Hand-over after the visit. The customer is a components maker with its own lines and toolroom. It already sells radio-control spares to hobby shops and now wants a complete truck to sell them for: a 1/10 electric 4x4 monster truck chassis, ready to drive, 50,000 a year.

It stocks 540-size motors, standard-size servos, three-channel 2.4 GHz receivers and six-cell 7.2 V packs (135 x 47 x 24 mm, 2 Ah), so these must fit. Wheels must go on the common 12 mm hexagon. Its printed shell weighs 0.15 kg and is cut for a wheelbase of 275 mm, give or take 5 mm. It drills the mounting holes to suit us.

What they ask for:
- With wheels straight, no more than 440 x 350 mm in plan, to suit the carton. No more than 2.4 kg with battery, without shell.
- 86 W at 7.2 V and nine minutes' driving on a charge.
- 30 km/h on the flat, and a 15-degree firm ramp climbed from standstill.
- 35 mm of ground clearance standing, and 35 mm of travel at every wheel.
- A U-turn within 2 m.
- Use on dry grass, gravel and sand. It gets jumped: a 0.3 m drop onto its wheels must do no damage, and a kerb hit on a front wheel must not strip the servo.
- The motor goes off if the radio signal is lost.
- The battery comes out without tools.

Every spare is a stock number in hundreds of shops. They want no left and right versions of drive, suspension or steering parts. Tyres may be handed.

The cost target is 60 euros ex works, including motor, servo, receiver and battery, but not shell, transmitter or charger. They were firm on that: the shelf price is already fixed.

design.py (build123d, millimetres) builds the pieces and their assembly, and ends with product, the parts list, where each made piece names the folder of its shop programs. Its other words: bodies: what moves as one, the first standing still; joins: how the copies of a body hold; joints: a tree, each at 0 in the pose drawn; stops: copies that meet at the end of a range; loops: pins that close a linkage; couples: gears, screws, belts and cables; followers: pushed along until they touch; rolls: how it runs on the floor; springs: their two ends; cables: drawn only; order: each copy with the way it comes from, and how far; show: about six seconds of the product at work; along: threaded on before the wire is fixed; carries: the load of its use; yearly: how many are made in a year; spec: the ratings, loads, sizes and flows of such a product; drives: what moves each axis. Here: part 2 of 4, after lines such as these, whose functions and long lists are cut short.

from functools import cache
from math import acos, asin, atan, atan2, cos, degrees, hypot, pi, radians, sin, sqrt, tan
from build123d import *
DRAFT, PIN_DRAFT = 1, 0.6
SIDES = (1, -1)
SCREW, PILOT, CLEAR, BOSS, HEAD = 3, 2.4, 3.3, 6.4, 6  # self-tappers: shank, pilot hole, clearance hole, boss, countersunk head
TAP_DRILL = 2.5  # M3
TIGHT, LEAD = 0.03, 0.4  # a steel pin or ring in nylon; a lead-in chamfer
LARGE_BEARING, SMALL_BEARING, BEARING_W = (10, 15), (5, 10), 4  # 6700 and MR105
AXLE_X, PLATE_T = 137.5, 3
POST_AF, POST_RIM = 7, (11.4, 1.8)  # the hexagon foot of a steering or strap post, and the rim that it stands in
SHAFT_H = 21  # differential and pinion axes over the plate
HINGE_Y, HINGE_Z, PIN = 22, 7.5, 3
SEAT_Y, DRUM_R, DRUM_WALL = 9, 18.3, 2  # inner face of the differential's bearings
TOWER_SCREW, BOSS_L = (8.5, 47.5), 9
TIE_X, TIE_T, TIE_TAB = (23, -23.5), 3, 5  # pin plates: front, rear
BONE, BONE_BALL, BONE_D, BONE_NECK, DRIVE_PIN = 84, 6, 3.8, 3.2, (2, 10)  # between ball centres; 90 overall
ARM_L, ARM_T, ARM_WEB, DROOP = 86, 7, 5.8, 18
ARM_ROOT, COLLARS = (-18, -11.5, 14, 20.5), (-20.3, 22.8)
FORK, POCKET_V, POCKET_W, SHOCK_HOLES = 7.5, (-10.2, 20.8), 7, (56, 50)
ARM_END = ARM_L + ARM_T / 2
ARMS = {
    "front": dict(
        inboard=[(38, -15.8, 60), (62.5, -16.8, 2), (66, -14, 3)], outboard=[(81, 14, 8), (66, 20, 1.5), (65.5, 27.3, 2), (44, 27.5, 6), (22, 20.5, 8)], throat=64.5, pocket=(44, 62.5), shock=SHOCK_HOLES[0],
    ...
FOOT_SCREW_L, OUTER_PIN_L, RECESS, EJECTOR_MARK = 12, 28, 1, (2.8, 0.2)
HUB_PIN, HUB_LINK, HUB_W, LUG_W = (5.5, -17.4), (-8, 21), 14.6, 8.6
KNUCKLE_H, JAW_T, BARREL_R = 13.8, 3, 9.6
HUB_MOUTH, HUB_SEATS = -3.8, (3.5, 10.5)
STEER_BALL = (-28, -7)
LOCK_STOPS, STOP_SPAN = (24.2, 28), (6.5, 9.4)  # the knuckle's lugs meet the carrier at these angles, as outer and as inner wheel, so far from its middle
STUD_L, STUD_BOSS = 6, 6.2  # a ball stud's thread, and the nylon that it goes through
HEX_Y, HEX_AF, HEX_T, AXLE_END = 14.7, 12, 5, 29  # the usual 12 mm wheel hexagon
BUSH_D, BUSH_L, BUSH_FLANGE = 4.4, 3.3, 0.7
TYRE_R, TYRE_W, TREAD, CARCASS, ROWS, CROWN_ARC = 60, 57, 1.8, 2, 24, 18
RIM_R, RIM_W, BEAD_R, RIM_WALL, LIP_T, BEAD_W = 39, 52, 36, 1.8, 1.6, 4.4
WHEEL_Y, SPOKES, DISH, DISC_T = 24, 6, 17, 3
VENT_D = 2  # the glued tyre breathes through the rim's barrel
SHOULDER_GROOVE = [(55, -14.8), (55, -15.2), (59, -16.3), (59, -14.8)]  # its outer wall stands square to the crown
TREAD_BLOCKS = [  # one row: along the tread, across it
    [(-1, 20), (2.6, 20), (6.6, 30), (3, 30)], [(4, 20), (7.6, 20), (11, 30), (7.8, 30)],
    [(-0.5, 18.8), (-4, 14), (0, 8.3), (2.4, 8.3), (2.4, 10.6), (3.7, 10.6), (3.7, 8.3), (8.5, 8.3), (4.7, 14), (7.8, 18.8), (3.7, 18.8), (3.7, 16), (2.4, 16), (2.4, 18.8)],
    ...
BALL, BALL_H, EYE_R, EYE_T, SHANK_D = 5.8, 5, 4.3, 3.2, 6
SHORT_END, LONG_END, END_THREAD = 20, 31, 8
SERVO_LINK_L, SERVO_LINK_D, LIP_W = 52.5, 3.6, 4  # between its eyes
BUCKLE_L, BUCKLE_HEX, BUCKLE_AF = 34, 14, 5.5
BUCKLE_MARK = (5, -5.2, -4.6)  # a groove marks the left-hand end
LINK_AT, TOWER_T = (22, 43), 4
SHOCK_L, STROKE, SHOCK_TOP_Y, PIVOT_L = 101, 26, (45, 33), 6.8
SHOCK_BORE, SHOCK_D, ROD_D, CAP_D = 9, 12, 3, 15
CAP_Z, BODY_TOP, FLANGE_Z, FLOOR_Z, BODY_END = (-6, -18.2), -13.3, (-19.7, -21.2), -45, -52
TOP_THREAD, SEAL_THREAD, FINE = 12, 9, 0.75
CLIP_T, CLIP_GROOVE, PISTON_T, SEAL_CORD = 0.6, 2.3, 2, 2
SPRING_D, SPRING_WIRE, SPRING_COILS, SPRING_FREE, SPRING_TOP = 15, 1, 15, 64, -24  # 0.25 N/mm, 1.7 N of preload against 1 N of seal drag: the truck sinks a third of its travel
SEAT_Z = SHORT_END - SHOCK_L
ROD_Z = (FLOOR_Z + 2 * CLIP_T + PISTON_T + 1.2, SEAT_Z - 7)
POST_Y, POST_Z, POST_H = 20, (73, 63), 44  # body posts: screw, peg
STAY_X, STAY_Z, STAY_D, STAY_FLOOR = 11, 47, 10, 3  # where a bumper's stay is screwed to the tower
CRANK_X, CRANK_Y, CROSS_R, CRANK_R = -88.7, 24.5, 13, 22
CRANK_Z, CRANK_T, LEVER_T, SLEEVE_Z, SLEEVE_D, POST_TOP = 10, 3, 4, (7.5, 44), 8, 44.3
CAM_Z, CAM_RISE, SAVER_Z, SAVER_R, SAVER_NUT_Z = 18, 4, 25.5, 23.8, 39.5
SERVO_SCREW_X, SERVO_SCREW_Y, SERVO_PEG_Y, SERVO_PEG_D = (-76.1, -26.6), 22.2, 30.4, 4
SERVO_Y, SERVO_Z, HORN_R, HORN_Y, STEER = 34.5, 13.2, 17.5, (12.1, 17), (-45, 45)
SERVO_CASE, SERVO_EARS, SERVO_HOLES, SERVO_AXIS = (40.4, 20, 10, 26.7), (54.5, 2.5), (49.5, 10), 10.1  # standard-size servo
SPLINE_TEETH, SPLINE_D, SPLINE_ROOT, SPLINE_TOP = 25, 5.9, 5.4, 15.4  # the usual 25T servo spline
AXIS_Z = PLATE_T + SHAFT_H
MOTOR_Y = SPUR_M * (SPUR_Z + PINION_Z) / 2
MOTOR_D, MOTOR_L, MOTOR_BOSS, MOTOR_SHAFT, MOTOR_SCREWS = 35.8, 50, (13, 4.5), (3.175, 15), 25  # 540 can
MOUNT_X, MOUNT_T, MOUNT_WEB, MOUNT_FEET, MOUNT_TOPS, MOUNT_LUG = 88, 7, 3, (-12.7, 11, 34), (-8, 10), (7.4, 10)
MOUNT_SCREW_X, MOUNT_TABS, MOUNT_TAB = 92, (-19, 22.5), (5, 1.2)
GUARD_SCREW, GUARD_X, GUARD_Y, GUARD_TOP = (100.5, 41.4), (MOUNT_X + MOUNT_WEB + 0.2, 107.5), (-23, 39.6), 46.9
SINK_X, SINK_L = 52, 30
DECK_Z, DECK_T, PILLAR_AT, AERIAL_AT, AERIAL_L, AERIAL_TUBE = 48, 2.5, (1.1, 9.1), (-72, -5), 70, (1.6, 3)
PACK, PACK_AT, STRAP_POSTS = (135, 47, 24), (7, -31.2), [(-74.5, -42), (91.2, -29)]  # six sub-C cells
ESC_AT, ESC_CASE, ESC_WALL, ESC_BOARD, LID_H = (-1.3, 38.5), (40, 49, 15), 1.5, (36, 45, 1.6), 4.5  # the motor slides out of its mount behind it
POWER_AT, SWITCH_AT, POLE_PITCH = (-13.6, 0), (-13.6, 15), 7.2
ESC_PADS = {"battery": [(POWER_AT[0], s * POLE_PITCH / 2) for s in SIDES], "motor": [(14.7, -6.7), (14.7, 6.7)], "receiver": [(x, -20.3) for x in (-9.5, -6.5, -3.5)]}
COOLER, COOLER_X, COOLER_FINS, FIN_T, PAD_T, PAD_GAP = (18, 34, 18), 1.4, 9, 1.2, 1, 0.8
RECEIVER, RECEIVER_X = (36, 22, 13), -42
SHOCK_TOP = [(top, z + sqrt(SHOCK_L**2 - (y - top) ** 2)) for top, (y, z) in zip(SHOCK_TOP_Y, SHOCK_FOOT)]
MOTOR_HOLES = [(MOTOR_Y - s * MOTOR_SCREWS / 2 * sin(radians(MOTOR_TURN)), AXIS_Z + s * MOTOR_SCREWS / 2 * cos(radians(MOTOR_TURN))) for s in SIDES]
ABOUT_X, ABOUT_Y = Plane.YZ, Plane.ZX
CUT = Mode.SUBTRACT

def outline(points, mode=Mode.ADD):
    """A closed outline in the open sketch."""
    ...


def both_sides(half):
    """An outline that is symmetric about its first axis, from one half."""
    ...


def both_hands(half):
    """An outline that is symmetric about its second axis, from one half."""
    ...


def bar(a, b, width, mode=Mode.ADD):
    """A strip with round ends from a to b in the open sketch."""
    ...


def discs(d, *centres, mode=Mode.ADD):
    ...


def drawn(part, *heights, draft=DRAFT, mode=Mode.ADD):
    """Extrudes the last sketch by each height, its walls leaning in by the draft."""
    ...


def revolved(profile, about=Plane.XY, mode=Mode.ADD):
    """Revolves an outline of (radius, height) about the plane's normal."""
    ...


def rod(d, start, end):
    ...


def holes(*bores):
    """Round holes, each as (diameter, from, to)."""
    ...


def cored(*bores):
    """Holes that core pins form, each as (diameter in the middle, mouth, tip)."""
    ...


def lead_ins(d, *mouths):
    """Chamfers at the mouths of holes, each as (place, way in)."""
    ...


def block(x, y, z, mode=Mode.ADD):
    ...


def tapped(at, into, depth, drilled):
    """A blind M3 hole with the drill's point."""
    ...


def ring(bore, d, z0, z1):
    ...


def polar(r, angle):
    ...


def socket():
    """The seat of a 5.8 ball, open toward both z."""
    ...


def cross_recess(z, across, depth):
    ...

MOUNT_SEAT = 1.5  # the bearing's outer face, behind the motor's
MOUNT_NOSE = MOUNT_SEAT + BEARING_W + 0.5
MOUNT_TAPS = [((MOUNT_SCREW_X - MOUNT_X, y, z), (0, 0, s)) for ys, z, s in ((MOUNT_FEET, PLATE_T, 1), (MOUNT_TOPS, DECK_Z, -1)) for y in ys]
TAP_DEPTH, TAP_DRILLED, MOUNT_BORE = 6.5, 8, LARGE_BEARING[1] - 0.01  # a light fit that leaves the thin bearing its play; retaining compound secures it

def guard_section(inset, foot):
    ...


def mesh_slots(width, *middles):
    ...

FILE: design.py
def make_motor_mount(taps=True):
    """Die-cast wall that closes the gear guard: the motor bears on x = 0, and slides in the slots to set the mesh."""
    (tab_w, tab_h), (lug_w, lug_h), (left, right) = MOUNT_TAB, MOUNT_LUG, MOUNT_TOPS
    with BuildPart() as mount:
        with BuildSketch(ABOUT_X):
            outline(guard_section(0, PLATE_T))
            outline([(left - 5, AXIS_Z), (right + 5, AXIS_Z), (right + 5, DECK_Z), (left - 5, DECK_Z)])
            for y in MOUNT_TABS:
                outline([(y + a, z) for a, z in both_hands([(tab_w / 2 - LEAD, PLATE_T - tab_h), (tab_w / 2, PLATE_T - tab_h + LEAD), (tab_w / 2, PLATE_T + 1)])])
        extrude(amount=MOUNT_WEB)
        with BuildSketch(ABOUT_X.offset(MOUNT_WEB)):  # lugs and pads for the screws
            with Locations(*[(y, PLATE_T + lug_h / 2) for y in MOUNT_FEET], *[(y, DECK_Z - lug_h / 2) for y in MOUNT_TOPS]):
                RectangleRounded(lug_w, lug_h, 0.8)
            mesh_slots(7, *MOTOR_HOLES)
        drawn(mount, MOUNT_T - MOUNT_WEB, draft=2)
        with BuildSketch(ABOUT_X.offset(MOUNT_WEB)):  # the bearing's boss and its ribs
            discs(20, (0, AXIS_Z))
            for y, z in [(y, PLATE_T + 8) for y in MOUNT_FEET[:2]] + [(y, DECK_Z - 8) for y in MOUNT_TOPS]:
                bar((y, z), (y / 2, (z + AXIS_Z) / 2), 2.4)
        drawn(mount, MOUNT_NOSE - MOUNT_WEB, draft=3)
        with BuildSketch(ABOUT_X):
            mesh_slots(MOTOR_BOSS[0] + 0.2, (MOTOR_Y, AXIS_Z))
            mesh_slots(SCREW + 0.2, *MOTOR_HOLES)
        drawn(mount, MOUNT_T, draft=-1.5, mode=CUT)
        holes((12.6, (0, 0, AXIS_Z), (MOUNT_T, 0, AXIS_Z)), (MOUNT_BORE, (MOUNT_SEAT, 0, AXIS_Z), (MOUNT_T, 0, AXIS_Z)))
        lead_ins(MOUNT_BORE, ((MOUNT_NOSE, 0, AXIS_Z), (-1, 0, 0)))
        for at, into in MOUNT_TAPS * taps:
            tapped(at, into, TAP_DEPTH, TAP_DRILLED)
    return mount.part


GUARD_WALL, KEY_HOLE = 1.6, 6.2
GUARD_PILOT = (PILOT, (*GUARD_SCREW, PLATE_T), (*GUARD_SCREW, PLATE_T + 10))
GUARD_NOTCHES = [[(x, y + across) for x, across in both_sides([(GUARD_X[0], MOUNT_LUG[0] / 2 + 0.2), (MOUNT_X + MOUNT_T + 0.2, MOUNT_LUG[0] / 2 + 0.05)])] for y in MOUNT_TOPS]


def make_gear_guard():
    """A cup between the motor mount and a rib of the plate; two notches fit the mount's upper lugs."""
    (rim, back), (x, y), lug_top = GUARD_X, GUARD_SCREW, PLATE_T + 11.6
    with BuildPart() as guard:
        with BuildSketch(ABOUT_X.offset(rim)):
            outline(guard_section(0, 0))
        drawn(guard, back - rim)
        with BuildSketch(ABOUT_X.offset(rim)):  # lug for its screw
            outline([(y - 3, 1), (y + 3.4, 1), (y + 3.4, lug_top, 2), (y - 3, lug_top)])
        drawn(guard, x + BOSS / 2 - rim)
        with BuildSketch(ABOUT_X.offset(rim)):
            outline(guard_section(GUARD_WALL, -2))
        drawn(guard, back - GUARD_WALL - rim, mode=CUT)
        with BuildSketch(ABOUT_X.offset(rim)):  # the lug is cored up to the screw
            with Locations((y, (PLATE_T + lug_top) / 2)):
                RectangleRounded(3.6, lug_top - PLATE_T - 2 * GUARD_WALL, 0.8)
        drawn(guard, x - BOSS / 2 - rim, mode=CUT)
        with BuildSketch(Plane.XY.offset(AXIS_Z)):
            for notch in GUARD_NOTCHES:
                outline(notch)
        extrude(amount=DECK_Z - AXIS_Z, mode=CUT)
        with BuildSketch(ABOUT_X.offset(back - GUARD_WALL)):  # it drops over the spur shaft, and a key reaches the motor's screws
            outline(both_hands([(8.8, 0), (7.2, AXIS_Z + 7.4, 7)]))
            mesh_slots(KEY_HOLE, *MOTOR_HOLES)
        extrude(amount=GUARD_WALL, mode=CUT)
        block(GUARD_X, (-50, 50), (-5, PLATE_T), CUT)
        cored(GUARD_PILOT)
    return guard.part


SINK_ARC, SINK_WALL, SINK_FINS = (-52, 152), 1.5, range(-25, 126, 15)
SINK_GRIP = 0.3  # the open clip is extruded so much closer, on each side, than the can that it springs onto


def make_motor_sink():
    inner = MOTOR_D / 2 - SINK_GRIP
    with BuildPart() as sink:
        with BuildSketch():
            Circle(inner + SINK_WALL)
            for angle in SINK_FINS:
                bar(polar(inner + 0.8, angle), polar(inner + 5.8, angle), 1.4)
            Circle(inner, mode=CUT)
            outline([(0, 0), polar(60, SINK_ARC[1]), polar(60, 230), polar(60, SINK_ARC[0])], CUT)
        extrude(amount=SINK_L)
    return sink.part


# ---------------------------------------------------------------- suspension
# The holes of an arm, which side cores form: for its two pins, and two places for each shock's screw
ARM_MOUTHS = [((v, u, 0), (-s, 0, 0)) for u, ends in ((0, COLLARS), (ARM_L, (-14, 14))) for v, s in zip(ends, (-1, 1))]
ARM_BORES = [(PIN + 0.1, (s * 30, u, 0), (0, u, 0)) for u in (0, ARM_L) for s in SIDES]
ARM_BORES += [(TAP_DRILL, (s * 30, u, 0), (v - s * (FOOT_SCREW_L / 2 + 0.5), u, 0)) for u in SHOCK_HOLES for v, s in zip(POCKET_V, (-1, 1))]


def make_arm(kind):
    """x is v and y is u. But for the ejectors' marks it is the same above and below, so one arm serves left and right."""
    size, (a, b, c, d), r = ARMS[kind], ARM_ROOT, ARM_T / 2
    turned = lambda points: [(v, u, *radius) for u, v, *radius in points]
    with BuildPart() as arm:
        with BuildSketch():
            outline(turned([(-r, a), (8, a), *size["inboard"], (ARM_END, -14), (ARM_END, -FORK, 1), (size["throat"], -FORK, 1), (size["throat"], FORK, 1), (ARM_END, FORK, 1), (ARM_END, 14), *size["outboard"],
                            (-r, d), (-r, c), (5.5, c, 1), (5.5, b, 1), (-r, b)]))
            for window in size["windows"]:
                outline(turned(window), CUT)
            with Locations(*[(v, sum(size["pocket"]) / 2) for v in POCKET_V]):
                RectangleRounded(POCKET_W, size["pocket"][1] - size["pocket"][0], 1.2, mode=CUT)
        drawn(arm, r, -r, draft=1.5)
        with BuildSketch(ABOUT_X):  # a barrel about each pin
            bar((0, 0), (ARM_L, 0), ARM_WEB)
            discs(ARM_T, (0, 0), (ARM_L, 0))
        extrude(amount=30, both=True, mode=Mode.INTERSECT)
        add([rod(6, (COLLARS[0], 0, 0), (a + 1, 0, 0)), rod(6, (COLLARS[1], 0, 0), (d - 1, 0, 0))])
        for s in SIDES:
            with BuildSketch(Plane.XY.offset(s * ARM_WEB / 2)):
                for recess in size["recesses"]:
                    outline(turned(recess))
            drawn(arm, -s * RECESS, draft=3, mode=CUT)
        holes(*ARM_BORES, *[(EJECTOR_MARK[0], (v, u, -r), (v, u, EJECTOR_MARK[1] - ARM_WEB / 2)) for u, v in size["marks"]])
        lead_ins(PIN + 0.1, *ARM_MOUTHS)
    return arm.part


def make_front_arm():
    return make_arm("front")


def make_rear_arm():
    return make_arm("rear")


INNER_GRIP = COLLARS[1] - COLLARS[0] + TIE_T + 0.3
INNER_PIN = [(0, 1.2), (2.1, 1.2), (2.4, 0.9), (2.4, 0), (PIN / 2, 0), (PIN / 2, -INNER_GRIP - 1.3), (PIN / 2 - LEAD, -INNER_GRIP - 1.3 - LEAD), (0, -INNER_GRIP - 1.3 - LEAD)]


def make_hinge_pin():
    with BuildPart() as pin:
        revolved(INNER_PIN)
        revolved(ring(CLIP_GROOVE, PIN + 1, -INNER_GRIP - CLIP_T - 0.05, -INNER_GRIP), mode=CUT)
    return pin.part


LARGE_SEAT, SMALL_SEAT = [(size[1] - TIGHT) / 2 for size in (LARGE_BEARING, SMALL_BEARING)]
HUB_BORE = [(0, HUB_MOUTH - 1), (7.8, HUB_MOUTH - 1), (7.6, HUB_SEATS[0]), (LARGE_SEAT, HUB_SEATS[0] + 0.3), (LARGE_SEAT, HUB_SEATS[0] + BEARING_W), (6.3, HUB_SEATS[0] + BEARING_W), (6.2, HUB_SEATS[0] + BEARING_W + 0.6),
            (4.2, HUB_SEATS[0] + BEARING_W + 0.6), (4.2, HUB_SEATS[1]), (SMALL_SEAT, HUB_SEATS[1]), (SMALL_SEAT, HUB_SEATS[1] + BEARING_W - 0.3), (5.3, HUB_SEATS[1] + BEARING_W), (0, HUB_SEATS[1] + BEARING_W)]


def hub_barrel(start):
    revolved([(0, start), (BARREL_R, start), (BARREL_R, HUB_SEATS[0] + BEARING_W + 1), (7.2, HUB_SEATS[1] + 1), (7, HUB_SEATS[1] + BEARING_W), (0, HUB_SEATS[1] + BEARING_W)], ABOUT_Y)


def hub_lugs():
    holes((PIN - TIGHT, (-HUB_W, *HUB_PIN), (HUB_W, *HUB_PIN)), (PILOT, (-HUB_W, *HUB_LINK), (HUB_W, *HUB_LINK)))
    lead_ins(PIN - TIGHT, *[((s * HUB_W / 2, *HUB_PIN), (-s, 0, 0)) for s in SIDES])


def stop_face(s, lock):
    """The face of a knuckle's lug, which lies flat on a cheek of the carrier at that lock."""
    return [tuple(Vector(s * x, CARRIER_BACK[1] - 0.1).rotate(Axis.Z, s * lock))[:2] for x in STOP_SPAN]


def make_knuckle():
    """The same above and below: turned over, it serves the other side."""
    outer_stop, inner_stop = [stop_face(s, lock) for s, lock in zip(SIDES, LOCK_STOPS)]
    with BuildPart() as knuckle:
        hub_barrel(HUB_MOUTH + 0.3)
        with BuildSketch():
            Circle(3.5)
        drawn(knuckle, KNUCKLE_H, -KNUCKLE_H)
        with BuildSketch():  # steering arm, and the lugs that limit the lock
            outline([(-8, -2.5), (-6, -1), (-6, 9), (-11, 7.5, 4), (STEER_BALL[0] - 1.8, STEER_BALL[1] + 2.8), (STEER_BALL[0] + 1.2, STEER_BALL[1] - 3.2), (-15.5, -2, 4), *inner_stop[::-1]])
            outline([(8, -2.5), *outer_stop, (8, 7)])
        drawn(knuckle, 2, -2)
        with BuildSketch():
            discs(7.4, STEER_BALL)
        drawn(knuckle, STUD_BOSS / 2, -STUD_BOSS / 2)
        revolved(HUB_BORE, ABOUT_Y, CUT)
        holes((PILOT, (0, 0, -KNUCKLE_H), (0, 0, KNUCKLE_H)), (PILOT, (*STEER_BALL, -STUD_BOSS), (*STEER_BALL, STUD_BOSS)))
    return knuckle.part


JAW_Z = KNUCKLE_H + 0.15
CARRIER_BACK, CHEEK = (-13, -8.4), 9


def carrier_window(more=0):
    """A lozenge that passes the dogbone's pin, and leaves the back its width where a blow bends it most."""
    return both_sides([(-7 - more, 2.6 + more, 2.2), (-1.3, 5.5 + more, 1.5), (1.3, 5.5 + more, 1.5), (7 + more, 2.6 + more, 2.2)])


def make_hub_carrier():
    back, throat = CARRIER_BACK
    top = JAW_Z + JAW_T
    with BuildPart() as carrier:
        with BuildSketch(ABOUT_X):
            outline([(back, -top - 0.1, 5), (4.6, -top - 0.1), (4.6, -JAW_Z - 0.6), (3.9, -JAW_Z + 0.1), (throat, -JAW_Z + 0.1, 2),
                     (throat, JAW_Z - 0.1, 2), (3.9, JAW_Z - 0.1), (4.6, JAW_Z + 0.6), (4.6, top + 0.1, 1.5), (back, top + 0.1, 3)])
            discs(7, HUB_PIN)
        drawn(carrier, CHEEK, -CHEEK, draft=0.7)
        with BuildSketch(ABOUT_Y):  # it fits the arm's fork, and has cheeks beside the window
            outline(both_sides([(-25, HUB_W / 2), (-8, HUB_W / 2), (-5, CHEEK), (6, CHEEK), (10, HUB_W / 2), (25, HUB_W / 2)]))
        extrude(amount=20, both=True, mode=Mode.INTERSECT)
        with BuildSketch(ABOUT_X):
            bar(HUB_LINK, (HUB_LINK[0], top - 0.4), 5.8)
        drawn(carrier, LUG_W / 2, -LUG_W / 2)
        with BuildSketch(ABOUT_Y.offset(back)):
            outline(carrier_window())
        drawn(carrier, throat - back + 0.1, mode=CUT)
        holes((BUSH_D + 0.1, (0, 0, -top), (0, 0, top)), *[(6.2, (0, 0, s * top), (0, 0, s * 25)) for s in SIDES])
        block((-HUB_W, HUB_W), (-4, 9), (-JAW_Z, JAW_Z), CUT)  # flat faces for the knuckle
        hub_lugs()
    return carrier.part


def make_rear_upright():
    with BuildPart() as upright:
        hub_barrel(HUB_MOUTH + 0.3)
        with BuildSketch(ABOUT_X):
            discs(7, HUB_PIN)
            bar(HUB_PIN, (HUB_PIN[0] - 1, -7), 3.4)
        drawn(upright, HUB_W / 2, -HUB_W / 2, draft=0.7)
        with BuildSketch(ABOUT_X):
            discs(BOSS, HUB_LINK)
            bar(HUB_LINK, (1, 8.5), 4)
        drawn(upright, LUG_W / 2, -LUG_W / 2)
        with BuildSketch(ABOUT_X):  # web behind the neck
            outline([(HUB_LINK[0] + 1, HUB_LINK[1]), (0, 8), (9, 8)])
        drawn(upright, 1.2, -1.2)
        revolved(HUB_BORE, ABOUT_Y, CUT)
        hub_lugs()
    return upright.part


BUSH = [(1.55, 0), (BUSH_D / 2, 0), (BUSH_D / 2, BUSH_L), (2.9, BUSH_L), (2.9, BUSH_L + BUSH_FLANGE), (1.55, BUSH_L + BUSH_FLANGE)]


def make_pivot_bush():
    with BuildPart() as bush:
        revolved(BUSH)
    return bush.part


TOWER_FACES = [POCKET_V[0] + PIVOT_L / 2, POCKET_V[1] - PIVOT_L / 2]


def make_shock_tower():
    """Upright in the sizes of an end; the outer shock holes serve the front, the inner ones the rear."""
    (y0, z0), (y1, z1) = SHOCK_TOP
    foot = SHAFT_H + DRUM_R + DRUM_WALL + 0.6
    with BuildPart() as tower:
        with BuildSketch(ABOUT_X):
            outline(both_hands([(15, foot, 2), (LINK_AT[0] - 2, LINK_AT[1] - 4.6, 3), (LINK_AT[0] + 5, LINK_AT[1] - 4.6, 4), (28, 64, 15), (y0 + 6, z0 - 5, 4), (y0 + 4, z0 + 5, 4), (y1 - 3, z1 + 5, 5), (15, 78.5, 10)]))
            outline(both_hands([(13, 55, 2.5), (13, 72.5, 2.5)]), CUT)
        drawn(tower, TOWER_T)
        with BuildSketch(ABOUT_X.offset(TOWER_T)):  # pockets
            for s in SIDES:
                outline([(s * 25, 69, 0.8), (s * 37, 77.5, 0.8), (s * 31, 82, 0.8), (s * 25, 79, 0.8)])
        drawn(tower, -1.8, draft=3, mode=CUT)
        with BuildSketch(ABOUT_X):
            discs(7.6, *[(s * y, z) for y, z in SHOCK_TOP for s in SIDES])
        drawn(tower, *TOWER_FACES)
        with BuildSketch(ABOUT_X):
            discs(BOSS, *[(s * y, z) for y, z in (LINK_AT, (POST_Y, POST_Z[0])) for s in SIDES])
        drawn(tower, -4)
        with BuildSketch(ABOUT_X):  # boss for the bumper's stay
            discs(7.6, (0, STAY_Z))
        drawn(tower, STAY_X)
        cored((PILOT, (STAY_X, 0, STAY_Z), (0, 0, STAY_Z)))
        for s in SIDES:
            cored(*[(PILOT, (face, s * y, z), (face - way * 11, s * y, z)) for y, z in SHOCK_TOP for face, way in zip(TOWER_FACES, (-1, 1))])
            holes(*[(d, (-4, s * y, z), (TOWER_T, s * y, z)) for d, (y, z) in ((PILOT, LINK_AT), (CLEAR, TOWER_SCREW), (PILOT, (POST_Y, POST_Z[0])), (3.1, (POST_Y, POST_Z[1])))])
    return tower.part


POST_FOOT = 5.8


def make_body_post():
    """Stands on z; its foot is screwed to the tower at the origin, from +x."""
    peg = POST_Z[1] - POST_Z[0]
    with BuildPart() as post:
        with BuildSketch(ABOUT_X.offset(POST_FOOT / 2)):
            bar((0, peg), (0, 0), 7.4)
        drawn(post, POST_FOOT / 2, -POST_FOOT / 2, draft=2)
        with BuildSketch(ABOUT_X.offset(POST_FOOT)):  # cored behind the peg
            bar((0, peg), (0, -5.5), 3.4)
        drawn(post, -3.6, draft=2, mode=CUT)
        revolved([(0, 2), (2.75, 2), (2.75, 8), (2.3, POST_H - 14.5), (4.5, POST_H - 13.5), (4.5, POST_H - 12), (2.2, POST_H - 12), (2.2, POST_H - 2), (1, POST_H), (0, POST_H)], Plane((POST_FOOT / 2, 0, 0)))
        add(rod(2.9, (0, 0, peg), (-3, 0, peg)))
        holes((CLEAR, (0, 0, 0), (POST_FOOT, 0, 0)), *[(1.5, (-3, 0, POST_H - z), (8, 0, POST_H - z)) for z in (4, 7, 10)])
    return post.part


def make_rod_end(length):
    """The eye lies at the origin, the shank along x."""
    neck = length - END_THREAD - 3.5
    with BuildPart() as end:
        with BuildSketch():
            Circle(EYE_R)
            outline(both_sides([(0, 3.9), (9, 2.8), (neck + 1, 2.8)]) if neck > 9 else both_sides([(0, 3.9), (neck + 1, 2.8)]))
        drawn(end, EYE_T / 2, -EYE_T / 2, draft=3)
        revolved([(0, neck), (EYE_T / 2 - 0.1, neck), (SHANK_D / 2, neck + 2), (SHANK_D / 2, length), (0, length)], ABOUT_X)
        socket()
        holes((2.2, (6.3, 0, -3), (6.3, 0, 3)))
        tapped((length, 0, 0), (-1, 0, 0), END_THREAD, END_THREAD + 1.3)
    return end.part


def make_short_rod_end():
    return make_rod_end(SHORT_END)


def make_long_rod_end():
    return make_rod_end(LONG_END)


def make_servo_link():
    """One moulding along x, its two eyes at a right angle."""
    with BuildPart() as eye:
        with BuildSketch():
            Circle(EYE_R)
            outline(both_sides([(0, 3.9), (11, 1.2)]))
        drawn(eye, EYE_T / 2, -EYE_T / 2, draft=3)
        socket()
    with BuildPart() as link:
        revolved([(0, 6), (1.3, 6), (SERVO_LINK_D / 2, 10), (SERVO_LINK_D / 2, SERVO_LINK_L - 10), (1.3, SERVO_LINK_L - 6), (0, SERVO_LINK_L - 6)], ABOUT_X)
        with Locations((0, 0, 0), Location((SERVO_LINK_L, 0, 0), (-90, 0, 180))):
            add(eye.part)
        for s, mode in zip(SIDES, (Mode.INTERSECT, CUT)):  # the second socket keeps two lips on each side, so that slides can leave it
            with BuildSketch(Plane((SERVO_LINK_L, 0, 0), x_dir=(1, 0, 0), z_dir=(0, s, 0))):
                Circle(BALL / 2 + 0.07)
                Rectangle(LIP_W, 2 * BALL, mode=mode)
            extrude(amount=EYE_T, mode=CUT)
    return link.part


BUCKLE_END = [(1.15, BUCKLE_L / 2), (1.5, BUCKLE_L / 2 - 0.35), (1.5, BUCKLE_HEX / 2), (BUCKLE_AF / 2 - 0.1, BUCKLE_HEX / 2), (BUCKLE_AF / 2 + 0.5, BUCKLE_HEX / 2 - 0.6)]


def make_turnbuckle():
    with BuildPart() as buckle:
        with BuildSketch():
            RegularPolygon(BUCKLE_AF / 2, 6, major_radius=False)
        extrude(amount=BUCKLE_L / 2, both=True)
        revolved(both_sides([(0, BUCKLE_L / 2), *BUCKLE_END]), mode=Mode.INTERSECT)
        revolved(ring(BUCKLE_MARK[0], 2 * BUCKLE_AF, *BUCKLE_MARK[1:]), mode=CUT)
    return buckle.part


# ---------------------------------------------------------------- shocks
CAP_SHOULDER, CAP_THREAD_END = BODY_TOP + 0.8, BODY_TOP - 1.6
SEAL_POCKET, SEAL_THREAD_END = (6.5, BODY_END + 2 * SEAL_CORD + 0.5), BODY_END + 5.5
TOP_CORE, SEAL_CORE, SEAL_CAP_MOUTH = TOP_THREAD - FINE, SEAL_THREAD - FINE, SEAL_THREAD_END - 1.2
TOP_NECK = [(5.45, BODY_TOP), (5.45, CAP_THREAD_END), (TOP_THREAD / 2, CAP_THREAD_END - 0.55), (TOP_THREAD / 2, FLANGE_Z[0])]
SEAL_NECK = [(4.05, BODY_END), (4.05, BODY_END + 1.6), (SEAL_THREAD / 2, BODY_END + 2.1), (SEAL_THREAD / 2, SEAL_THREAD_END)]


def make_shock_body():
    r = SHOCK_BORE / 2
    with BuildPart() as body:
        revolved([(r, BODY_TOP), *TOP_NECK, (CAP_D / 2, FLANGE_Z[0]), (CAP_D / 2, FLANGE_Z[1]),
                  (SHOCK_D / 2 + 0.25, FLANGE_Z[1]), (SHOCK_D / 2, SEAL_THREAD_END), *SEAL_NECK[::-1], (SEAL_POCKET[0] / 2 + 0.3, BODY_END), (SEAL_POCKET[0] / 2, BODY_END + 0.6),
                  (SEAL_POCKET[0] / 2, SEAL_POCKET[1]), (ROD_D / 2 + 0.05, SEAL_POCKET[1]), (ROD_D / 2 + 0.05, FLOOR_Z), (r, FLOOR_Z)])
    return body.part


def make_shock_cap():
    top, mouth = CAP_Z
    with BuildPart() as cap:
        revolved([(0, top + 0.15), (CAP_D / 2, top, 1.5), (CAP_D / 2, mouth), (TOP_THREAD / 2, mouth), (TOP_THREAD / 2, CAP_THREAD_END), (TOP_CORE / 2, CAP_THREAD_END), (TOP_CORE / 2, CAP_SHOULDER),
                  (4.5, CAP_SHOULDER), (4.2, top - 1.8), (0, top - 1.8)])
        with BuildSketch(ABOUT_X):
            Circle(EYE_R)
            outline(both_hands([(4.6, top - 0.5), (EYE_R - 0.1, 0)]))
        drawn(cap, EYE_T / 2, -EYE_T / 2, draft=3)
        with BuildPart(mode=Mode.PRIVATE) as seat:
            Sphere(BALL / 2 + 0.05)
            revolved([(0, -3), (4.3, -3), (2.7, -1.4), (2.7, 1.4), (4.3, 3), (0, 3)])
        add(seat.part, rotation=(0, 90, 0), mode=CUT)
    return cap.part


def make_shock_diaphragm():
    with BuildPart() as diaphragm:
        revolved([(0, BODY_TOP - 1.6), (3.6, BODY_TOP - 1.6, 0.9), (4.3, BODY_TOP), (5.5, BODY_TOP), (5.5, CAP_SHOULDER + 0.22), (3.7, CAP_SHOULDER + 0.22), (3, BODY_TOP - 0.7, 0.4), (0, BODY_TOP - 0.7)])
    return diaphragm.part


def make_seal_cap():
    mouth, floor = SEAL_CAP_MOUTH, BODY_END
    with BuildPart() as cap:
        revolved([(ROD_D / 2 + 0.1, floor), (SEAL_CORE / 2, floor), (SEAL_CORE / 2, floor + 1.6), (SEAL_THREAD / 2, floor + 1.6), (SEAL_THREAD / 2, mouth), (SHOCK_D / 2, mouth), (SHOCK_D / 2 - 0.15, floor - 1.4, 0.8), (ROD_D / 2 + 0.1, floor - 1.4)])
    return cap.part


CLIP_Z = (FLOOR_Z, FLOOR_Z + CLIP_T + PISTON_T + 0.05)
ROD_THREAD = 7.5


def make_shock_rod():
    top, end = ROD_Z
    with BuildPart() as piston_rod:
        revolved([(0, top), (ROD_D / 2 - 0.2, top), (ROD_D / 2, top - 0.2), (ROD_D / 2, end), (0, end)])
        for z in CLIP_Z:
            revolved(ring(CLIP_GROOVE, ROD_D + 1, z, z + CLIP_T + 0.05), mode=CUT)
    return piston_rod.part


def make_shock_piston():
    with BuildPart() as piston:
        revolved(ring(ROD_D + 0.05, SHOCK_BORE - 0.15, 0, PISTON_T))
        with Locations(*[(0, s * (SHOCK_BORE / 2 - 0.3), 0) for s in SIDES]):  # oil passes these notches
            Cylinder(0.8, 2 * PISTON_T, mode=CUT)
    return piston.part


def make_spring_collar():
    with BuildPart() as collar:
        revolved([(SHOCK_D / 2 + 0.3, FLANGE_Z[1]), (SPRING_D / 2 + 0.2, FLANGE_Z[1]), (SPRING_D / 2 + 0.25, SPRING_TOP), (SHOCK_D / 2 + 0.35, SPRING_TOP)])
    return collar.part


def make_spring_seat():
    r = SPRING_D / 2 - SPRING_WIRE - 0.15
    with BuildPart() as seat:
        revolved([(ROD_D / 2 + 0.1, SEAT_Z + 1.6), (r - 0.1, SEAT_Z + 1.6), (r, SEAT_Z), (SPRING_D / 2, SEAT_Z), (SPRING_D / 2 - 0.05, SEAT_Z - 1.3), (4.8, SEAT_Z - 1.5), (4.4, SEAT_Z - 3), (SHANK_D / 2 + 0.15, SEAT_Z - 3),
                  (SHANK_D / 2 + 0.1, SEAT_Z), (ROD_D / 2 + 0.1, SEAT_Z)])
    return seat.part


def make_spring(d, wire, length):
    with BuildPart() as spring:
        revolved(ring(d - 2 * wire, d, 0, length))
    return spring.part


def make_shock_spring():
    return make_spring(SPRING_D, SPRING_WIRE, SPRING_TOP - SEAT_Z)


PIVOT_NECK, PIVOT_BORE = 4.4, 3.1


def make_pivot_ball():
    with BuildPart() as ball:
        Sphere(BALL / 2)
        Cylinder(PIVOT_NECK / 2, PIVOT_L)
        Hole(PIVOT_BORE / 2)
    return ball.part


# ---------------------------------------------------------------- wheels
def tyre_skin(depth):
    """The tyre's section, so far under the top of its tread; the blocks run out on the sidewalls."""
    fade = min(depth, 0.5) + max(depth - TREAD, 0)
    wide, root = TYRE_W / 2 - fade, (BEAD_R, RIM_W / 2 - 1.2 - fade)
    with BuildLine() as line:
        top = CenterArc((0, 0), TYRE_R - depth, -CROWN_ARC, 2 * CROWN_ARC)
        for s, t in ((1, 1), (-1, 0)):
            turn = TangentArc(top @ t, (46, s * wide), tangent=(top % t) * s)
            Line(turn @ 1, (root[0], s * root[1]))
        Line((root[0], -root[1]), root)
    return Face(line.wire())


def spun(face, mode=Mode.ADD):
    return revolve(Plane.XZ * face, Axis.Z, mode=mode)

@cache
def make_tyre():
    bead = RIM_W / 2 - LIP_T
    with BuildPart() as row:
        with BuildSketch(ABOUT_X.offset(42)):
            for points in TREAD_BLOCKS:
                outline(points)
        extrude(amount=TYRE_R - 41)
        spun(tyre_skin(0), Mode.INTERSECT)
        spun(tyre_skin(TREAD + 0.6), CUT)
        revolved(SHOULDER_GROOVE, mode=CUT)
    with BuildPart() as tyre:
        spun(tyre_skin(TREAD))
        spun(tyre_skin(TREAD + CARCASS), CUT)
        for s in SIDES:  # beads
            revolved([(BEAD_R, s * (bead - BEAD_W)), (RIM_R - 0.8, s * (bead - BEAD_W)), (RIM_R + 2.4, s * (bead + 0.4)), (BEAD_R, s * (bead + 0.4))])
            revolved(ring(2 * BEAD_R - 2, 2 * RIM_R + 0.2, s * bead, s * TYRE_W), mode=CUT)
        add([lug.rotate(Axis.Z, 360 * k / ROWS, transform=True) for k in range(ROWS) for lug in row.part.solids()])
    return tyre.part


def make_mirrored_tyre():
    return make_tyre().mirror(Plane.XY)


def make_tyre_insert():
    bead = RIM_W / 2 - LIP_T - BEAD_W
    with BuildPart() as foam:
        spun(tyre_skin(TREAD + CARCASS))
        revolved(both_sides([(0, TYRE_W), (RIM_R + 2.6, TYRE_W), (RIM_R + 2.6, bead + BEAD_W), (RIM_R - 0.6, bead - 0.4)]), mode=CUT)
    return foam.part


HEX_FLOOR = HEX_Y + HEX_T - WHEEL_Y


def rim_dish(lift):
    """The underside of the spokes, raised by lift."""
    return [(9, HEX_FLOOR + lift), (BEAD_R - RIM_WALL, DISH + lift)]


def make_rim():
    half, inner = RIM_W / 2, BEAD_R - RIM_WALL
    bead = half - LIP_T - BEAD_W
    flank = [(inner - 0.1, half), (RIM_R, half, 0.5), (RIM_R, half - LIP_T + 0.15), (BEAD_R, half - LIP_T), (BEAD_R, bead), (BEAD_R + 1.8, bead - 0.1), (BEAD_R + 1.8, bead - 1.2), (BEAD_R, bead - 1.3)]
    with BuildPart() as rim:
        revolved([(0, HEX_FLOOR), *rim_dish(0), *rim_dish(DISC_T)[::-1], (0, HEX_FLOOR + DISC_T)])
        with BuildSketch(Plane.XY.offset(HEX_FLOOR)):  # windows between the spokes
            with PolarLocations(0, SPOKES):
                outline([(11.5, 0, 2), (26, -10.5, 3), (31.5, -6, 2), (31.5, 6, 2), (26, 10.5, 3)])
        drawn(rim, RIM_W / 2, draft=-DRAFT, mode=CUT)
        revolved([*both_sides(flank), (inner - 0.8, DISH + 1)])
        revolved([(0, HEX_FLOOR - 4.4), (8.8, HEX_FLOOR - 4.4), (9, HEX_FLOOR + 0.1), (0, HEX_FLOOR + 0.1)])
        with BuildSketch(Plane.XY.offset(HEX_FLOOR - 4.4)):
            RegularPolygon(HEX_AF / 2 + 0.15, 6, major_radius=False)
        drawn(rim, 4.4, mode=CUT)
        with BuildSketch(Plane.XY.offset(HEX_FLOOR - 4.4)):  # lead-in
            RegularPolygon(HEX_AF / 2 + 0.15 + LEAD, 6, major_radius=False)
        drawn(rim, 1, draft=35, mode=CUT)
        holes((4.1, (0, 0, HEX_FLOOR), (0, 0, HEX_FLOOR + DISC_T)), (VENT_D, (inner - 1, 0, 0), (BEAD_R + 1, 0, 0)))
    return rim.part


def make_wheel_hexagon():
    with BuildPart() as hexagon:
        with BuildSketch():
            RegularPolygon(HEX_AF / 2, 6, major_radius=False)
        drawn(hexagon, HEX_T, draft=0.6)
        block((-1.03, 1.03), (-DRIVE_PIN[1] / 2 - 0.2, DRIVE_PIN[1] / 2 + 0.2), (0, DRIVE_PIN[0] + 0.05), CUT)
        holes((5.05, (0, 0, 0), (0, 0, HEX_T)))
    return hexagon.part


# ---------------------------------------------------------------- steering
POST_OUTSIDE = [(2.15, POST_TOP), (2.45, POST_TOP - 0.3), (2.45, SLEEVE_Z[0] - 0.1), (4, SLEEVE_Z[0] - 0.1), (4, PLATE_T)]


def make_steering_post():
    with BuildPart() as post:
        with BuildSketch(Plane.XY.offset(PLATE_T)):
            RegularPolygon(POST_AF / 2, 6, major_radius=False)
        extrude(amount=POST_TOP - PLATE_T)
        revolved([(0, POST_TOP), *POST_OUTSIDE, (0, PLATE_T)], mode=Mode.INTERSECT)
        tapped((0, 0, PLATE_T), (0, 0, 1), TAP_DEPTH, TAP_DRILLED)
        tapped((0, 0, POST_TOP), (0, 0, -1), TAP_DEPTH, TAP_DRILLED)
    return post.part


SLEEVE_BORE, SLEEVE_THREAD, SLEEVE_KNURL = 5, 7, (CAM_Z - 1, CRANK_Z)  # the crank is pressed onto the knurl
SLEEVE_OUTSIDE = [(SLEEVE_D / 2 - 0.5, SLEEVE_Z[1]), (SLEEVE_D / 2, SLEEVE_Z[1] - 0.5), (SLEEVE_D / 2, SLEEVE_Z[0] + 1), (5.5, SLEEVE_Z[0] + 1), (5.5, SLEEVE_Z[0])]


def make_crank_sleeve():
    with BuildPart() as sleeve:
        revolved([(SLEEVE_BORE / 2, SLEEVE_Z[1]), *SLEEVE_OUTSIDE, (SLEEVE_BORE / 2, SLEEVE_Z[0])])
    return sleeve.part


def saver_cam(z):
    """The roof of 45 degrees on a crank's hub, down to z."""
    with BuildSketch(ABOUT_X) as roof:
        outline([(-6.5, z), (6.5, z), (6.5, CAM_Z), (0.6 + CAM_RISE, CAM_Z), (0.6, CAM_Z + CAM_RISE), (-0.6, CAM_Z + CAM_RISE), (-0.6 - CAM_RISE, CAM_Z), (-6.5, CAM_Z)])
    return extrude(roof.sketch, 6.5, both=True, mode=Mode.PRIVATE)


def make_steering_crank():
    middle, low = CRANK_Z + CRANK_T / 2, SLEEVE_Z[0] + 1
    with BuildPart() as crank:
        with BuildSketch(Plane.XY.offset(middle).rotated((0, 0, 90))):
            Circle(6)
        drawn(crank, CAM_Z + CAM_RISE - middle, low - middle)
        add(saver_cam(low), mode=Mode.INTERSECT)
        with BuildSketch(Plane.XY.offset(middle)):
            outline(both_sides([(-CRANK_R - 3.2, 3.3, 3.15), (0, 5)]))
        drawn(crank, CRANK_T / 2, -CRANK_T / 2)
        for r, height in ((CROSS_R, STUD_BOSS + 0.3 - CRANK_T / 2), (CRANK_R, CRANK_T / 2 - STUD_BOSS)):  # bosses for the screw from below and the stud from above
            with BuildSketch(Plane.XY.offset(middle)):
                discs(6.2, (-r, 0))
            drawn(crank, height)
        grip, top = SLEEVE_D / 2 - 0.03, CAM_Z + CAM_RISE + 1
        revolved([(0, low), (grip + 0.4, low), (grip, low + 0.4), (grip, top), (0, top)], Plane.XY.rotated((0, 0, 90)), CUT)
        holes(*[(PILOT, (-r, 0, low - 2), (-r, 0, top)) for r in (CROSS_R, CRANK_R)])
    return crank.part


def make_saver_arm():
    """Sits on the crank's roof under a spring, and climbs it when the wheels are struck."""
    with BuildPart() as arm:
        with BuildSketch(Plane.XY.offset(SAVER_Z)):
            outline(both_hands([(4.6, 0), (3.4, SAVER_R + 3.4, 3.2)]))
        drawn(arm, LEVER_T / 2, -LEVER_T / 2)
        with BuildSketch(Plane.XY.offset(SAVER_Z)):
            discs(BOSS, (0, SAVER_R))
        drawn(arm, LEVER_T / 2 - STUD_BOSS)
        revolved([(0, SAVER_Z), (6.2, SAVER_Z), (6.3, SAVER_Z + LEVER_T), (0, SAVER_Z + LEVER_T)], mode=CUT)
        revolved([(0, CAM_Z + 0.6), (6.2, CAM_Z + 0.6), (6.35, SAVER_Z), (0, SAVER_Z)])
        add(saver_cam(CAM_Z - 1), mode=CUT)
        holes((SLEEVE_D + 0.15, (0, 0, CAM_Z), (0, 0, SAVER_Z)), (PILOT, (0, SAVER_R, CAM_Z), (0, SAVER_R, SAVER_Z + LEVER_T)))
    return arm.part


SAVER_SPRING, SAVER_COILS, SAVER_FREE = (11.6, 1.5, SAVER_NUT_Z - SAVER_Z), 3.5, 19  # 72 N: the arm gives way at about 0.7 N m, just over the servo's stall


def make_saver_spring():
    return make_spring(*SAVER_SPRING)


CROSS_W, CROSS_T = 8, 3


def make_cross_plate():
    with BuildPart() as plate:
        with BuildSketch():
            bar((0, -CRANK_Y), (0, CRANK_Y), CROSS_W)
            discs(BUSH_D + 0.1, *[(0, s * CRANK_Y) for s in SIDES], mode=CUT)
        drawn(plate, CROSS_T)
    return plate.part


SERVO_PILOTS = [(PILOT, (0, SERVO_Y, SERVO_Z + s * SERVO_HOLES[1] / 2), (0, SERVO_Y - 8.5, SERVO_Z + s * SERVO_HOLES[1] / 2)) for s in SIDES]
MOUNT_PILOT = (PILOT, (0, SERVO_SCREW_Y, PLATE_T), (0, SERVO_SCREW_Y, PLATE_T + 10))


def make_servo_mount():
    top = SERVO_Z + SERVO_HOLES[1] / 2 + BOSS / 2
    with BuildPart() as mount:
        with BuildSketch(ABOUT_X):
            outline([(SERVO_SCREW_Y, PLATE_T), (SERVO_Y, PLATE_T), (SERVO_Y, top - 1), (SERVO_Y - 9, top - 1), (SERVO_SCREW_Y, PLATE_T + 11)])
        extrude(amount=1.3, both=True)
        add([rod(BOSS, (0, SERVO_SCREW_Y, PLATE_T), (0, SERVO_SCREW_Y, PLATE_T + 11.5)), *[rod(BOSS, start, Vector(end) - (0, 1.2, 0)) for _, start, end in SERVO_PILOTS]])
        with BuildSketch(ABOUT_X):
            outline([(SERVO_SCREW_Y, PLATE_T), (SERVO_Y, PLATE_T), (SERVO_Y, PLATE_T + 1.8), (SERVO_SCREW_Y, PLATE_T + 1.8)])
        extrude(amount=3, both=True)
        add(rod(SERVO_PEG_D - 0.2, (0, SERVO_PEG_Y, PLATE_T), (0, SERVO_PEG_Y, 0.8)))
        cored(MOUNT_PILOT, *SERVO_PILOTS)
    return mount.part


def spline_outline(play=0):
    """The servo's teeth in the open sketch."""
    corners = ((SPLINE_D, -0.1), (SPLINE_D, 0.1), (SPLINE_ROOT, 0.4), (SPLINE_ROOT, 0.6))
    Polygon(*[polar(d / 2 + play, 360 / SPLINE_TEETH * (k + part)) for k in range(SPLINE_TEETH) for d, part in corners], align=None)


def make_servo_horn():
    """In the servo's own sizes; its socket has the spline's teeth."""
    low, top = HORN_Y
    middle = top - LEVER_T / 2
    with BuildPart() as horn:
        with BuildSketch(Plane.XY.offset(middle)):
            Circle(4.8)
        drawn(horn, LEVER_T / 2, low - middle)
        with BuildSketch(Plane.XY.offset(middle)):
            outline(both_hands([(3.2, -HORN_R - 3.2, 3), (4, 0)]))
        drawn(horn, LEVER_T / 2, -LEVER_T / 2)
        with BuildSketch(Plane.XY.offset(middle)):
            discs(6.2, (0, -HORN_R))
        drawn(horn, LEVER_T / 2 - STUD_BOSS)
        with BuildSketch(Plane.XY.offset(low)):
            spline_outline(0.02)
        extrude(amount=SPLINE_TOP - low, mode=CUT)
        lead_ins(SPLINE_ROOT, ((0, 0, low), (0, 0, 1)))
        holes((CLEAR, (0, 0, low), (0, 0, top)), (PILOT, (0, -HORN_R, top - STUD_BOSS), (0, -HORN_R, top)))
    return horn.part


# ---------------------------------------------------------------- battery fixing and electrics
STRAP_Z, STRAP_T, STRAP_PIN = PLATE_T + PACK[2], 2.5, 4.4
STRAP_L = hypot(*(b - a for a, b in zip(*STRAP_POSTS)))
CLIP_WIRE = 1.2
CLIP_HOLE_Z = STRAP_Z + STRAP_T + CLIP_WIRE / 2
STRAP_PILOT = (PILOT, (0, 0, PLATE_T), (0, 0, PLATE_T + 10.5))


def make_strap_post():
    r = STRAP_PIN / 2
    with BuildPart() as post:
        with BuildSketch(Plane.XY.offset(PLATE_T)):
            RegularPolygon(POST_AF / 2, 6, major_radius=False, rotation=30)
        extrude(amount=POST_RIM[1] + 0.7)
        revolved([(0, PLATE_T), (3.2, PLATE_T), (3.2, PLATE_T + 12), (r, PLATE_T + 13), (r, STRAP_Z - 2.5), (4.2, STRAP_Z - 1.5), (4.2, STRAP_Z), (r, STRAP_Z), (r, STRAP_Z + 6), (1.2, STRAP_Z + 7.5), (0, STRAP_Z + 7.5)])
        cored(STRAP_PILOT)
        holes((CLIP_WIRE + 0.2, (-5, 0, CLIP_HOLE_Z), (5, 0, CLIP_HOLE_Z)))
    return post.part


def make_battery_strap():
    with BuildPart() as strap:
        with BuildSketch():
            outline(both_sides([(-5.5, 4, 3.5), (45, 11, 30), (STRAP_L - 45, 11, 30), (STRAP_L + 5.5, 4, 3.5)]))
            discs(STRAP_PIN + 0.3, (0, 0), (STRAP_L, 0), mode=CUT)
        drawn(strap, STRAP_T)
        with BuildSketch(Plane.XY.offset(STRAP_T)):
            for s in SIDES:
                bar((22, s * 5), (STRAP_L - 22, s * 5), 1.8)
        drawn(strap, 3)
    return strap.part


ESC_POSTS = [(sx * (ESC_BOARD[0] / 2 - 3.2), sy * (ESC_BOARD[1] / 2 - 3.2)) for sx, sy in ((1, 1), (-1, -1))]


ESC_RIM, ESC_PILOT = ESC_CASE[2], 1.6
FIN_SPAN = COOLER[1] - 4


def make_controller_case():
    length, width, height = ESC_CASE
    ledge = height - ESC_BOARD[2]
    with BuildPart() as case:
        with BuildSketch(Plane.XY.offset(height)):
            RectangleRounded(length, width, 3)
        drawn(case, -height)
        with BuildSketch(Plane.XY.offset(height)):
            RectangleRounded(length - 2 * ESC_WALL, width - 2 * ESC_WALL, 1.5)
        drawn(case, ledge - height, mode=CUT)
        with BuildSketch(Plane.XY.offset(ledge)):  # the board lies on a ledge and two bosses
            (x, y), a, b = ESC_POSTS[0], ESC_BOARD[0] / 2 - 0.4, ESC_BOARD[1] / 2 - 0.4
            corner = [(a, -b, 1.5), (a, y - 2.2, 0.8), (x - 2.2, y - 2.2, 2), (x - 2.2, b, 0.8)]
            outline(corner + [(-u, -v, r) for u, v, r in corner])
        drawn(case, ESC_WALL - ledge, mode=CUT)
        holes(*[(ESC_PILOT, (x, y, ledge), (x, y, ledge - 9)) for x, y in ESC_POSTS])
    return case.part


def make_controller_lid():
    length, width, _ = ESC_CASE
    ceiling = LID_H - ESC_WALL
    with BuildPart() as lid:
        with BuildSketch(Plane.XY.offset(0.2)):
            RectangleRounded(length, width, 3)
        drawn(lid, LID_H - 0.2)
        fillet(lid.faces().sort_by(Axis.Z)[-1].edges(), 1)
        with BuildSketch(Plane.XY.offset(0.2)):
            RectangleRounded(length - 2 * ESC_WALL, width - 2 * ESC_WALL, 1.5)
        drawn(lid, ceiling - 0.2, mode=CUT)
        with BuildSketch(Plane.XY.offset(ceiling)):
            discs(5, *ESC_POSTS)
        drawn(lid, -ceiling)
        with BuildSketch():  # openings for the fins, the sockets, the switch, the receiver's lead and the screws
            with Locations((COOLER_X, 0)):
                RectangleRounded(COOLER[0] + 0.4, FIN_SPAN + 0.4, 0.3)
            outline([(POWER_AT[0] + x, POWER_AT[1] + y) for x, y in power_outline(-0.2)])
            discs(BULLET_SOCKET[0] + 0.4, *ESC_PADS["motor"])
            with Locations(SWITCH_AT):
                Rectangle(SWITCH[0] + 0.4, SWITCH[1] + 0.4)
            bar(ESC_PADS["receiver"][0], ESC_PADS["receiver"][-1], 1.6)
            discs(2.3, *ESC_POSTS)
        extrude(amount=LID_H, mode=CUT)
    return lid.part


def make_controller_board():
    """The bare board; it lies with its parts downward."""
    with BuildPart() as board:
        with BuildSketch():
            RectangleRounded(*ESC_BOARD[:2], 1.5)
            legs = [(d, [(SWITCH_AT[0], SWITCH_AT[1] + y) for y in ys]) for d, ys in ((0.8, SWITCH_PINS), (1.5, SWITCH_PEGS))]
            for d, places in ((2.2, ESC_POSTS), (POWER_TAIL + 0.2, ESC_PADS["battery"]), (BULLET_TAIL + 0.2, ESC_PADS["motor"]), *legs):
                discs(d, *[(x, -y) for x, y in places], mode=CUT)
        extrude(amount=ESC_BOARD[2])
    return board.part


def cooler_outline():
    """The extrusion's section: a base with two flanges, and the fins."""
    base, half, pitch = LID_H - ESC_WALL - PAD_GAP, COOLER[1] / 2, (FIN_SPAN - FIN_T) / (COOLER_FINS - 1)
    fins = [(FIN_SPAN / 2 - k * pitch - back, z) for k in range(COOLER_FINS) for back, z in ((0, base), (0, COOLER[2]), (FIN_T, COOLER[2]), (FIN_T, base))]
    return [(-half, 0), (half, 0), (half, base), *fins, (-half, base)]


def make_controller_sink():
    with BuildPart() as sink:
        with BuildSketch(ABOUT_X):
            outline(cooler_outline())
        extrude(amount=COOLER[0] / 2, both=True)
    return sink.part


def make_thermal_pad():
    with BuildPart() as pad:
        block((-COOLER[0] / 2, COOLER[0] / 2), (-COOLER[1] / 2, COOLER[1] / 2), (0, PAD_T))
    return pad.part


def make_aerial_tube():
    with BuildPart() as tube:
        revolved(ring(*AERIAL_TUBE, 0, AERIAL_L))
    return tube.part


def make_pan_screw(length, d=SCREW):
    with BuildPart() as screw:
        revolved([(0, 0.75 * d), (0.92 * d, 0.75 * d, 0.5 * d), (0.92 * d, 0), (d / 2, 0), (d / 2, 0.4 - length), (d / 2 - 0.4, -length), (0, -length)])
        cross_recess(0.75 * d, d, 0.55 * d)
    return screw.part


def make_sunk_screw(length, d=SCREW):
    with BuildPart() as screw:
        revolved([(0, 0), (d, 0), (d, -0.15), (d / 2, -d / 2 - 0.15), (d / 2, 0.4 - length), (d / 2 - 0.4, -length), (0, -length)])
        cross_recess(0, 1.1 * d, 0.55 * d)
    return screw.part


def hexagon_socket(z, across, depth):
    with BuildSketch(Plane.XY.offset(z)) as key:
        RegularPolygon(across / 2, 6, major_radius=False)
    extrude(key.sketch, -depth, mode=CUT)


def make_grub_screw(length):
    with BuildPart() as screw:
        revolved([(0, 0), (SCREW / 2, 0), (SCREW / 2, 0.5 - length), (1, -length), (0, -length)])
        hexagon_socket(0, 1.5, 1.5)
    return screw.part


def make_button_screw(length):
    with BuildPart() as screw:
        revolved([(0, 1.65), (1.5, 1.65, 1.2), (2.85, 0.3), (2.85, 0), (SCREW / 2, 0), (SCREW / 2, 0.4 - length), (SCREW / 2 - 0.4, -length), (0, -length)])
        hexagon_socket(1.65, 2, 1.1)
    return screw.part


def make_ball_stud():
    with BuildPart() as stud:
        with BuildSketch():
            RegularPolygon(2.5, 6, major_radius=False)
        extrude(amount=1.1)
        revolved([(0, BALL_H), (1.5, BALL_H), (1.5, 0.4 - STUD_L), (1.1, -STUD_L), (0, -STUD_L)])
        with Locations((0, 0, BALL_H)):
            Sphere(BALL / 2)
        block((-3, 3), (-3, 3), (BALL_H + 2.3, BALL_H + 4), CUT)
        cross_recess(BALL_H + 2.3, 2.8, 1.6)
    return stud.part


def make_dowel(d, length):
    with BuildPart() as dowel:
        add(rod(d, (0, 0, 0), (0, 0, length)))
        chamfer(dowel.edges().filter_by(GeomType.CIRCLE), d / 10)
    return dowel.part


def make_ring(bore, d, height):
    with BuildPart() as washer:
        revolved(ring(bore, d, 0, height))
    return washer.part


def make_bearing_ring(size, outer):
    bore, d = size
    middle = bore + 0.5 * (d - bore)
    with BuildPart() as race:
        add(make_ring(middle + 0.04, d, BEARING_W) if outer else make_ring(bore, middle, BEARING_W))
        chamfer(race.edges().filter_by(GeomType.CIRCLE).group_by(SortBy.RADIUS)[-1 if outer else 0], 0.15)
    return race.part


def make_e_clip():
    with BuildPart() as clip:
        with BuildSketch():
            Circle(3)
            Circle(CLIP_GROOVE / 2, mode=CUT)
            outline(both_sides([(0, 0.97), (1, 0.97), (3.2, 1.5)]), CUT)
        extrude(amount=CLIP_T)
    return clip.part


def make_o_ring(bore, cord):
    with BuildPart() as seal:
        Torus((bore + cord) / 2, cord / 2)
    return seal.part


def make_nut(thread, across, height, collar=0):
    with BuildPart() as nut:
        with BuildSketch():
            RegularPolygon(across / 2, 6, major_radius=False)
        extrude(amount=height)
        if collar:
            revolved([(0, height), (across / 2 - 0.2, height), (across / 2 - 0.2, height + collar, 0.8), (0, height + collar)])
        Hole(thread / 2)
    return nut.part


def make_body_clip():
    """The straight leg lies along x through the post, the waved one springs round it."""
    r = STRAP_PIN / 2 + CLIP_WIRE / 2
    with BuildPart() as clip:
        with BuildLine():
            FilletPolyline((6, 0), (-16, 0), (-16, 7), (-9, 7), (-3.6, 1.5), (0, r + 0.45), (3.6, 1.5), (7, 4), radius=[3.2, 3.2, 2, 1.2, 2.6, 1.2])
        with BuildSketch(Plane((6, 0, 0), z_dir=(-1, 0, 0))):
            Circle(CLIP_WIRE / 2)
        sweep()
    return clip.part


MOTOR_TABS, TAB_L = 11.8, 4


def make_motor_can():
    r, (boss, boss_h) = MOTOR_D / 2, MOTOR_BOSS
    with BuildPart() as can:
        revolved([(MOTOR_SHAFT[0] / 2 + 0.02, boss_h), (boss / 2, boss_h), (boss / 2, 0), (r, 0, 0.9), (r, 7 - MOTOR_L), (r - 0.5, 7 - MOTOR_L), (r - 0.5, -MOTOR_L), (boss / 2, -MOTOR_L), (boss / 2, -MOTOR_L - 3), (0, -MOTOR_L - 3),
                  (0, -5.5), (MOTOR_SHAFT[0] / 2 + 0.02, -5.5)])
        for s in SIDES:
            block((-1.8, 1.8), (s * MOTOR_TABS - 0.2, s * MOTOR_TABS + 0.2), (-MOTOR_L - TAB_L, -MOTOR_L))
            block((-6, 6), sorted((s * (r - 2), s * (r + 1))), (-42, -37), CUT)  # cooling windows
            holes((SCREW, (s * MOTOR_SCREWS / 2, 0, 0), (s * MOTOR_SCREWS / 2, 0, -4)))
    return can.part


MOTOR_FLAT = 1.2


def make_motor_shaft():
    d, length = MOTOR_SHAFT
    with BuildPart() as shaft:
        revolved([(0, -5.4), (d / 2, -5.4), (d / 2, length - 0.2), (d / 2 - 0.2, length), (0, length)])
        block((-d, d), (MOTOR_FLAT, d), (MOTOR_BOSS[1] + 0.5, length), CUT)
    return shaft.part


def make_servo_case():
    length, width, up, down = SERVO_CASE
    middle = SERVO_AXIS - length / 2
    with BuildPart() as case:
        with BuildSketch(Plane.XY.offset(-down)):
            with Locations((middle, 0)):
                RectangleRounded(length, width, 1)
        extrude(amount=up + down)
        with BuildSketch():
            with Locations((middle, 0)):
                RectangleRounded(SERVO_EARS[0], width, 1.6)
                with GridLocations(*SERVO_HOLES, 2, 2):
                    Circle(2, mode=CUT)
        extrude(amount=SERVO_EARS[1])
        with BuildSketch(Plane.XY.offset(up)):
            Circle(6.5)
            discs(10, (-8, 0))
        extrude(amount=1.6)
        holes((SPLINE_D + 0.1, (0, 0, up - 0.4), (0, 0, up + 2)))
    return case.part


def make_servo_output():
    with BuildPart() as output:
        with BuildSketch(Plane.XY.offset(SPLINE_TOP)):
            spline_outline()
        extrude(amount=SERVO_CASE[2] - 0.4 - SPLINE_TOP)
        holes((SCREW, (0, 0, SPLINE_TOP), (0, 0, SPLINE_TOP - 5)))
    return output.part


def make_battery_pack():
    length, width, height = PACK
    with BuildPart() as pack:
        with BuildSketch(ABOUT_X):
            with Locations((0, height / 2)):
                RectangleRounded(width, height, height / 2 - 0.5)
        extrude(amount=length / 2, both=True)
        fillet(pack.faces().filter_by(Axis.X).edges(), 1.5)
    return pack.part


SERVO_PLUG, SOCKET_DEPTH = (2.6, 7.8, 14), 7
SOCKETS = [RECEIVER[0] / 2 - 4 - 3.6 * k for k in range(3)]


def make_receiver():
    with BuildPart() as receiver:
        with BuildSketch():
            RectangleRounded(*RECEIVER[:2], 2)
        extrude(amount=RECEIVER[2])
        chamfer(receiver.faces().sort_by(Axis.Z)[-1].edges(), 0.8)
        with BuildSketch(Plane.XY.offset(RECEIVER[2])):
            with Locations(*[(x, 0) for x in SOCKETS]):
                plug_outline()
        extrude(amount=-SOCKET_DEPTH, mode=CUT)
    return receiver.part


def plug_outline():
    x, y = SERVO_PLUG[0] / 2, SERVO_PLUG[1] / 2
    outline([(-x, -y), (x - 0.8, -y), (x, 0.8 - y), (x, y - 0.8), (x - 0.8, y), (-x, y)])  # cut corners key it


def make_servo_plug():
    with BuildPart() as plug:
        with BuildSketch():
            plug_outline()
        extrude(amount=SERVO_PLUG[2])
    return plug.part


POWER_SOCKET, POWER_TAIL, PLUG_DEPTH, PLUG_GRIP, TAIL_L = (8.1, 15.5, 16), 4.3, 7.5, 8, 3.5  # XT60
BULLET, BULLET_SOCKET, BULLET_TAIL = 4, (5, 9), 2.8


def power_outline(inset):
    """Two cut corners at its minus pole key it."""
    x, y = POWER_SOCKET[0] / 2 - inset, POWER_SOCKET[1] / 2 - inset
    return both_hands([(x - 2.5, -y), (x, 2.7 - y), (x, y)])


def make_power_socket():
    with BuildPart() as housing:
        with BuildSketch():
            outline(power_outline(0))
        extrude(amount=POWER_SOCKET[2])
        with BuildSketch(Plane.XY.offset(POWER_SOCKET[2])):
            outline(power_outline(0.8))
        extrude(amount=-PLUG_DEPTH, mode=CUT)
        add([rod(POWER_TAIL, (0, s * POLE_PITCH / 2, 0), (0, s * POLE_PITCH / 2, -TAIL_L)) for s in SIDES])
    return housing.part


def make_power_plug():
    with BuildPart() as plug:
        for inset, length in ((0, PLUG_GRIP), (0.8, -PLUG_DEPTH)):
            with BuildSketch():
                outline(power_outline(inset))
            extrude(amount=length)
    return plug.part
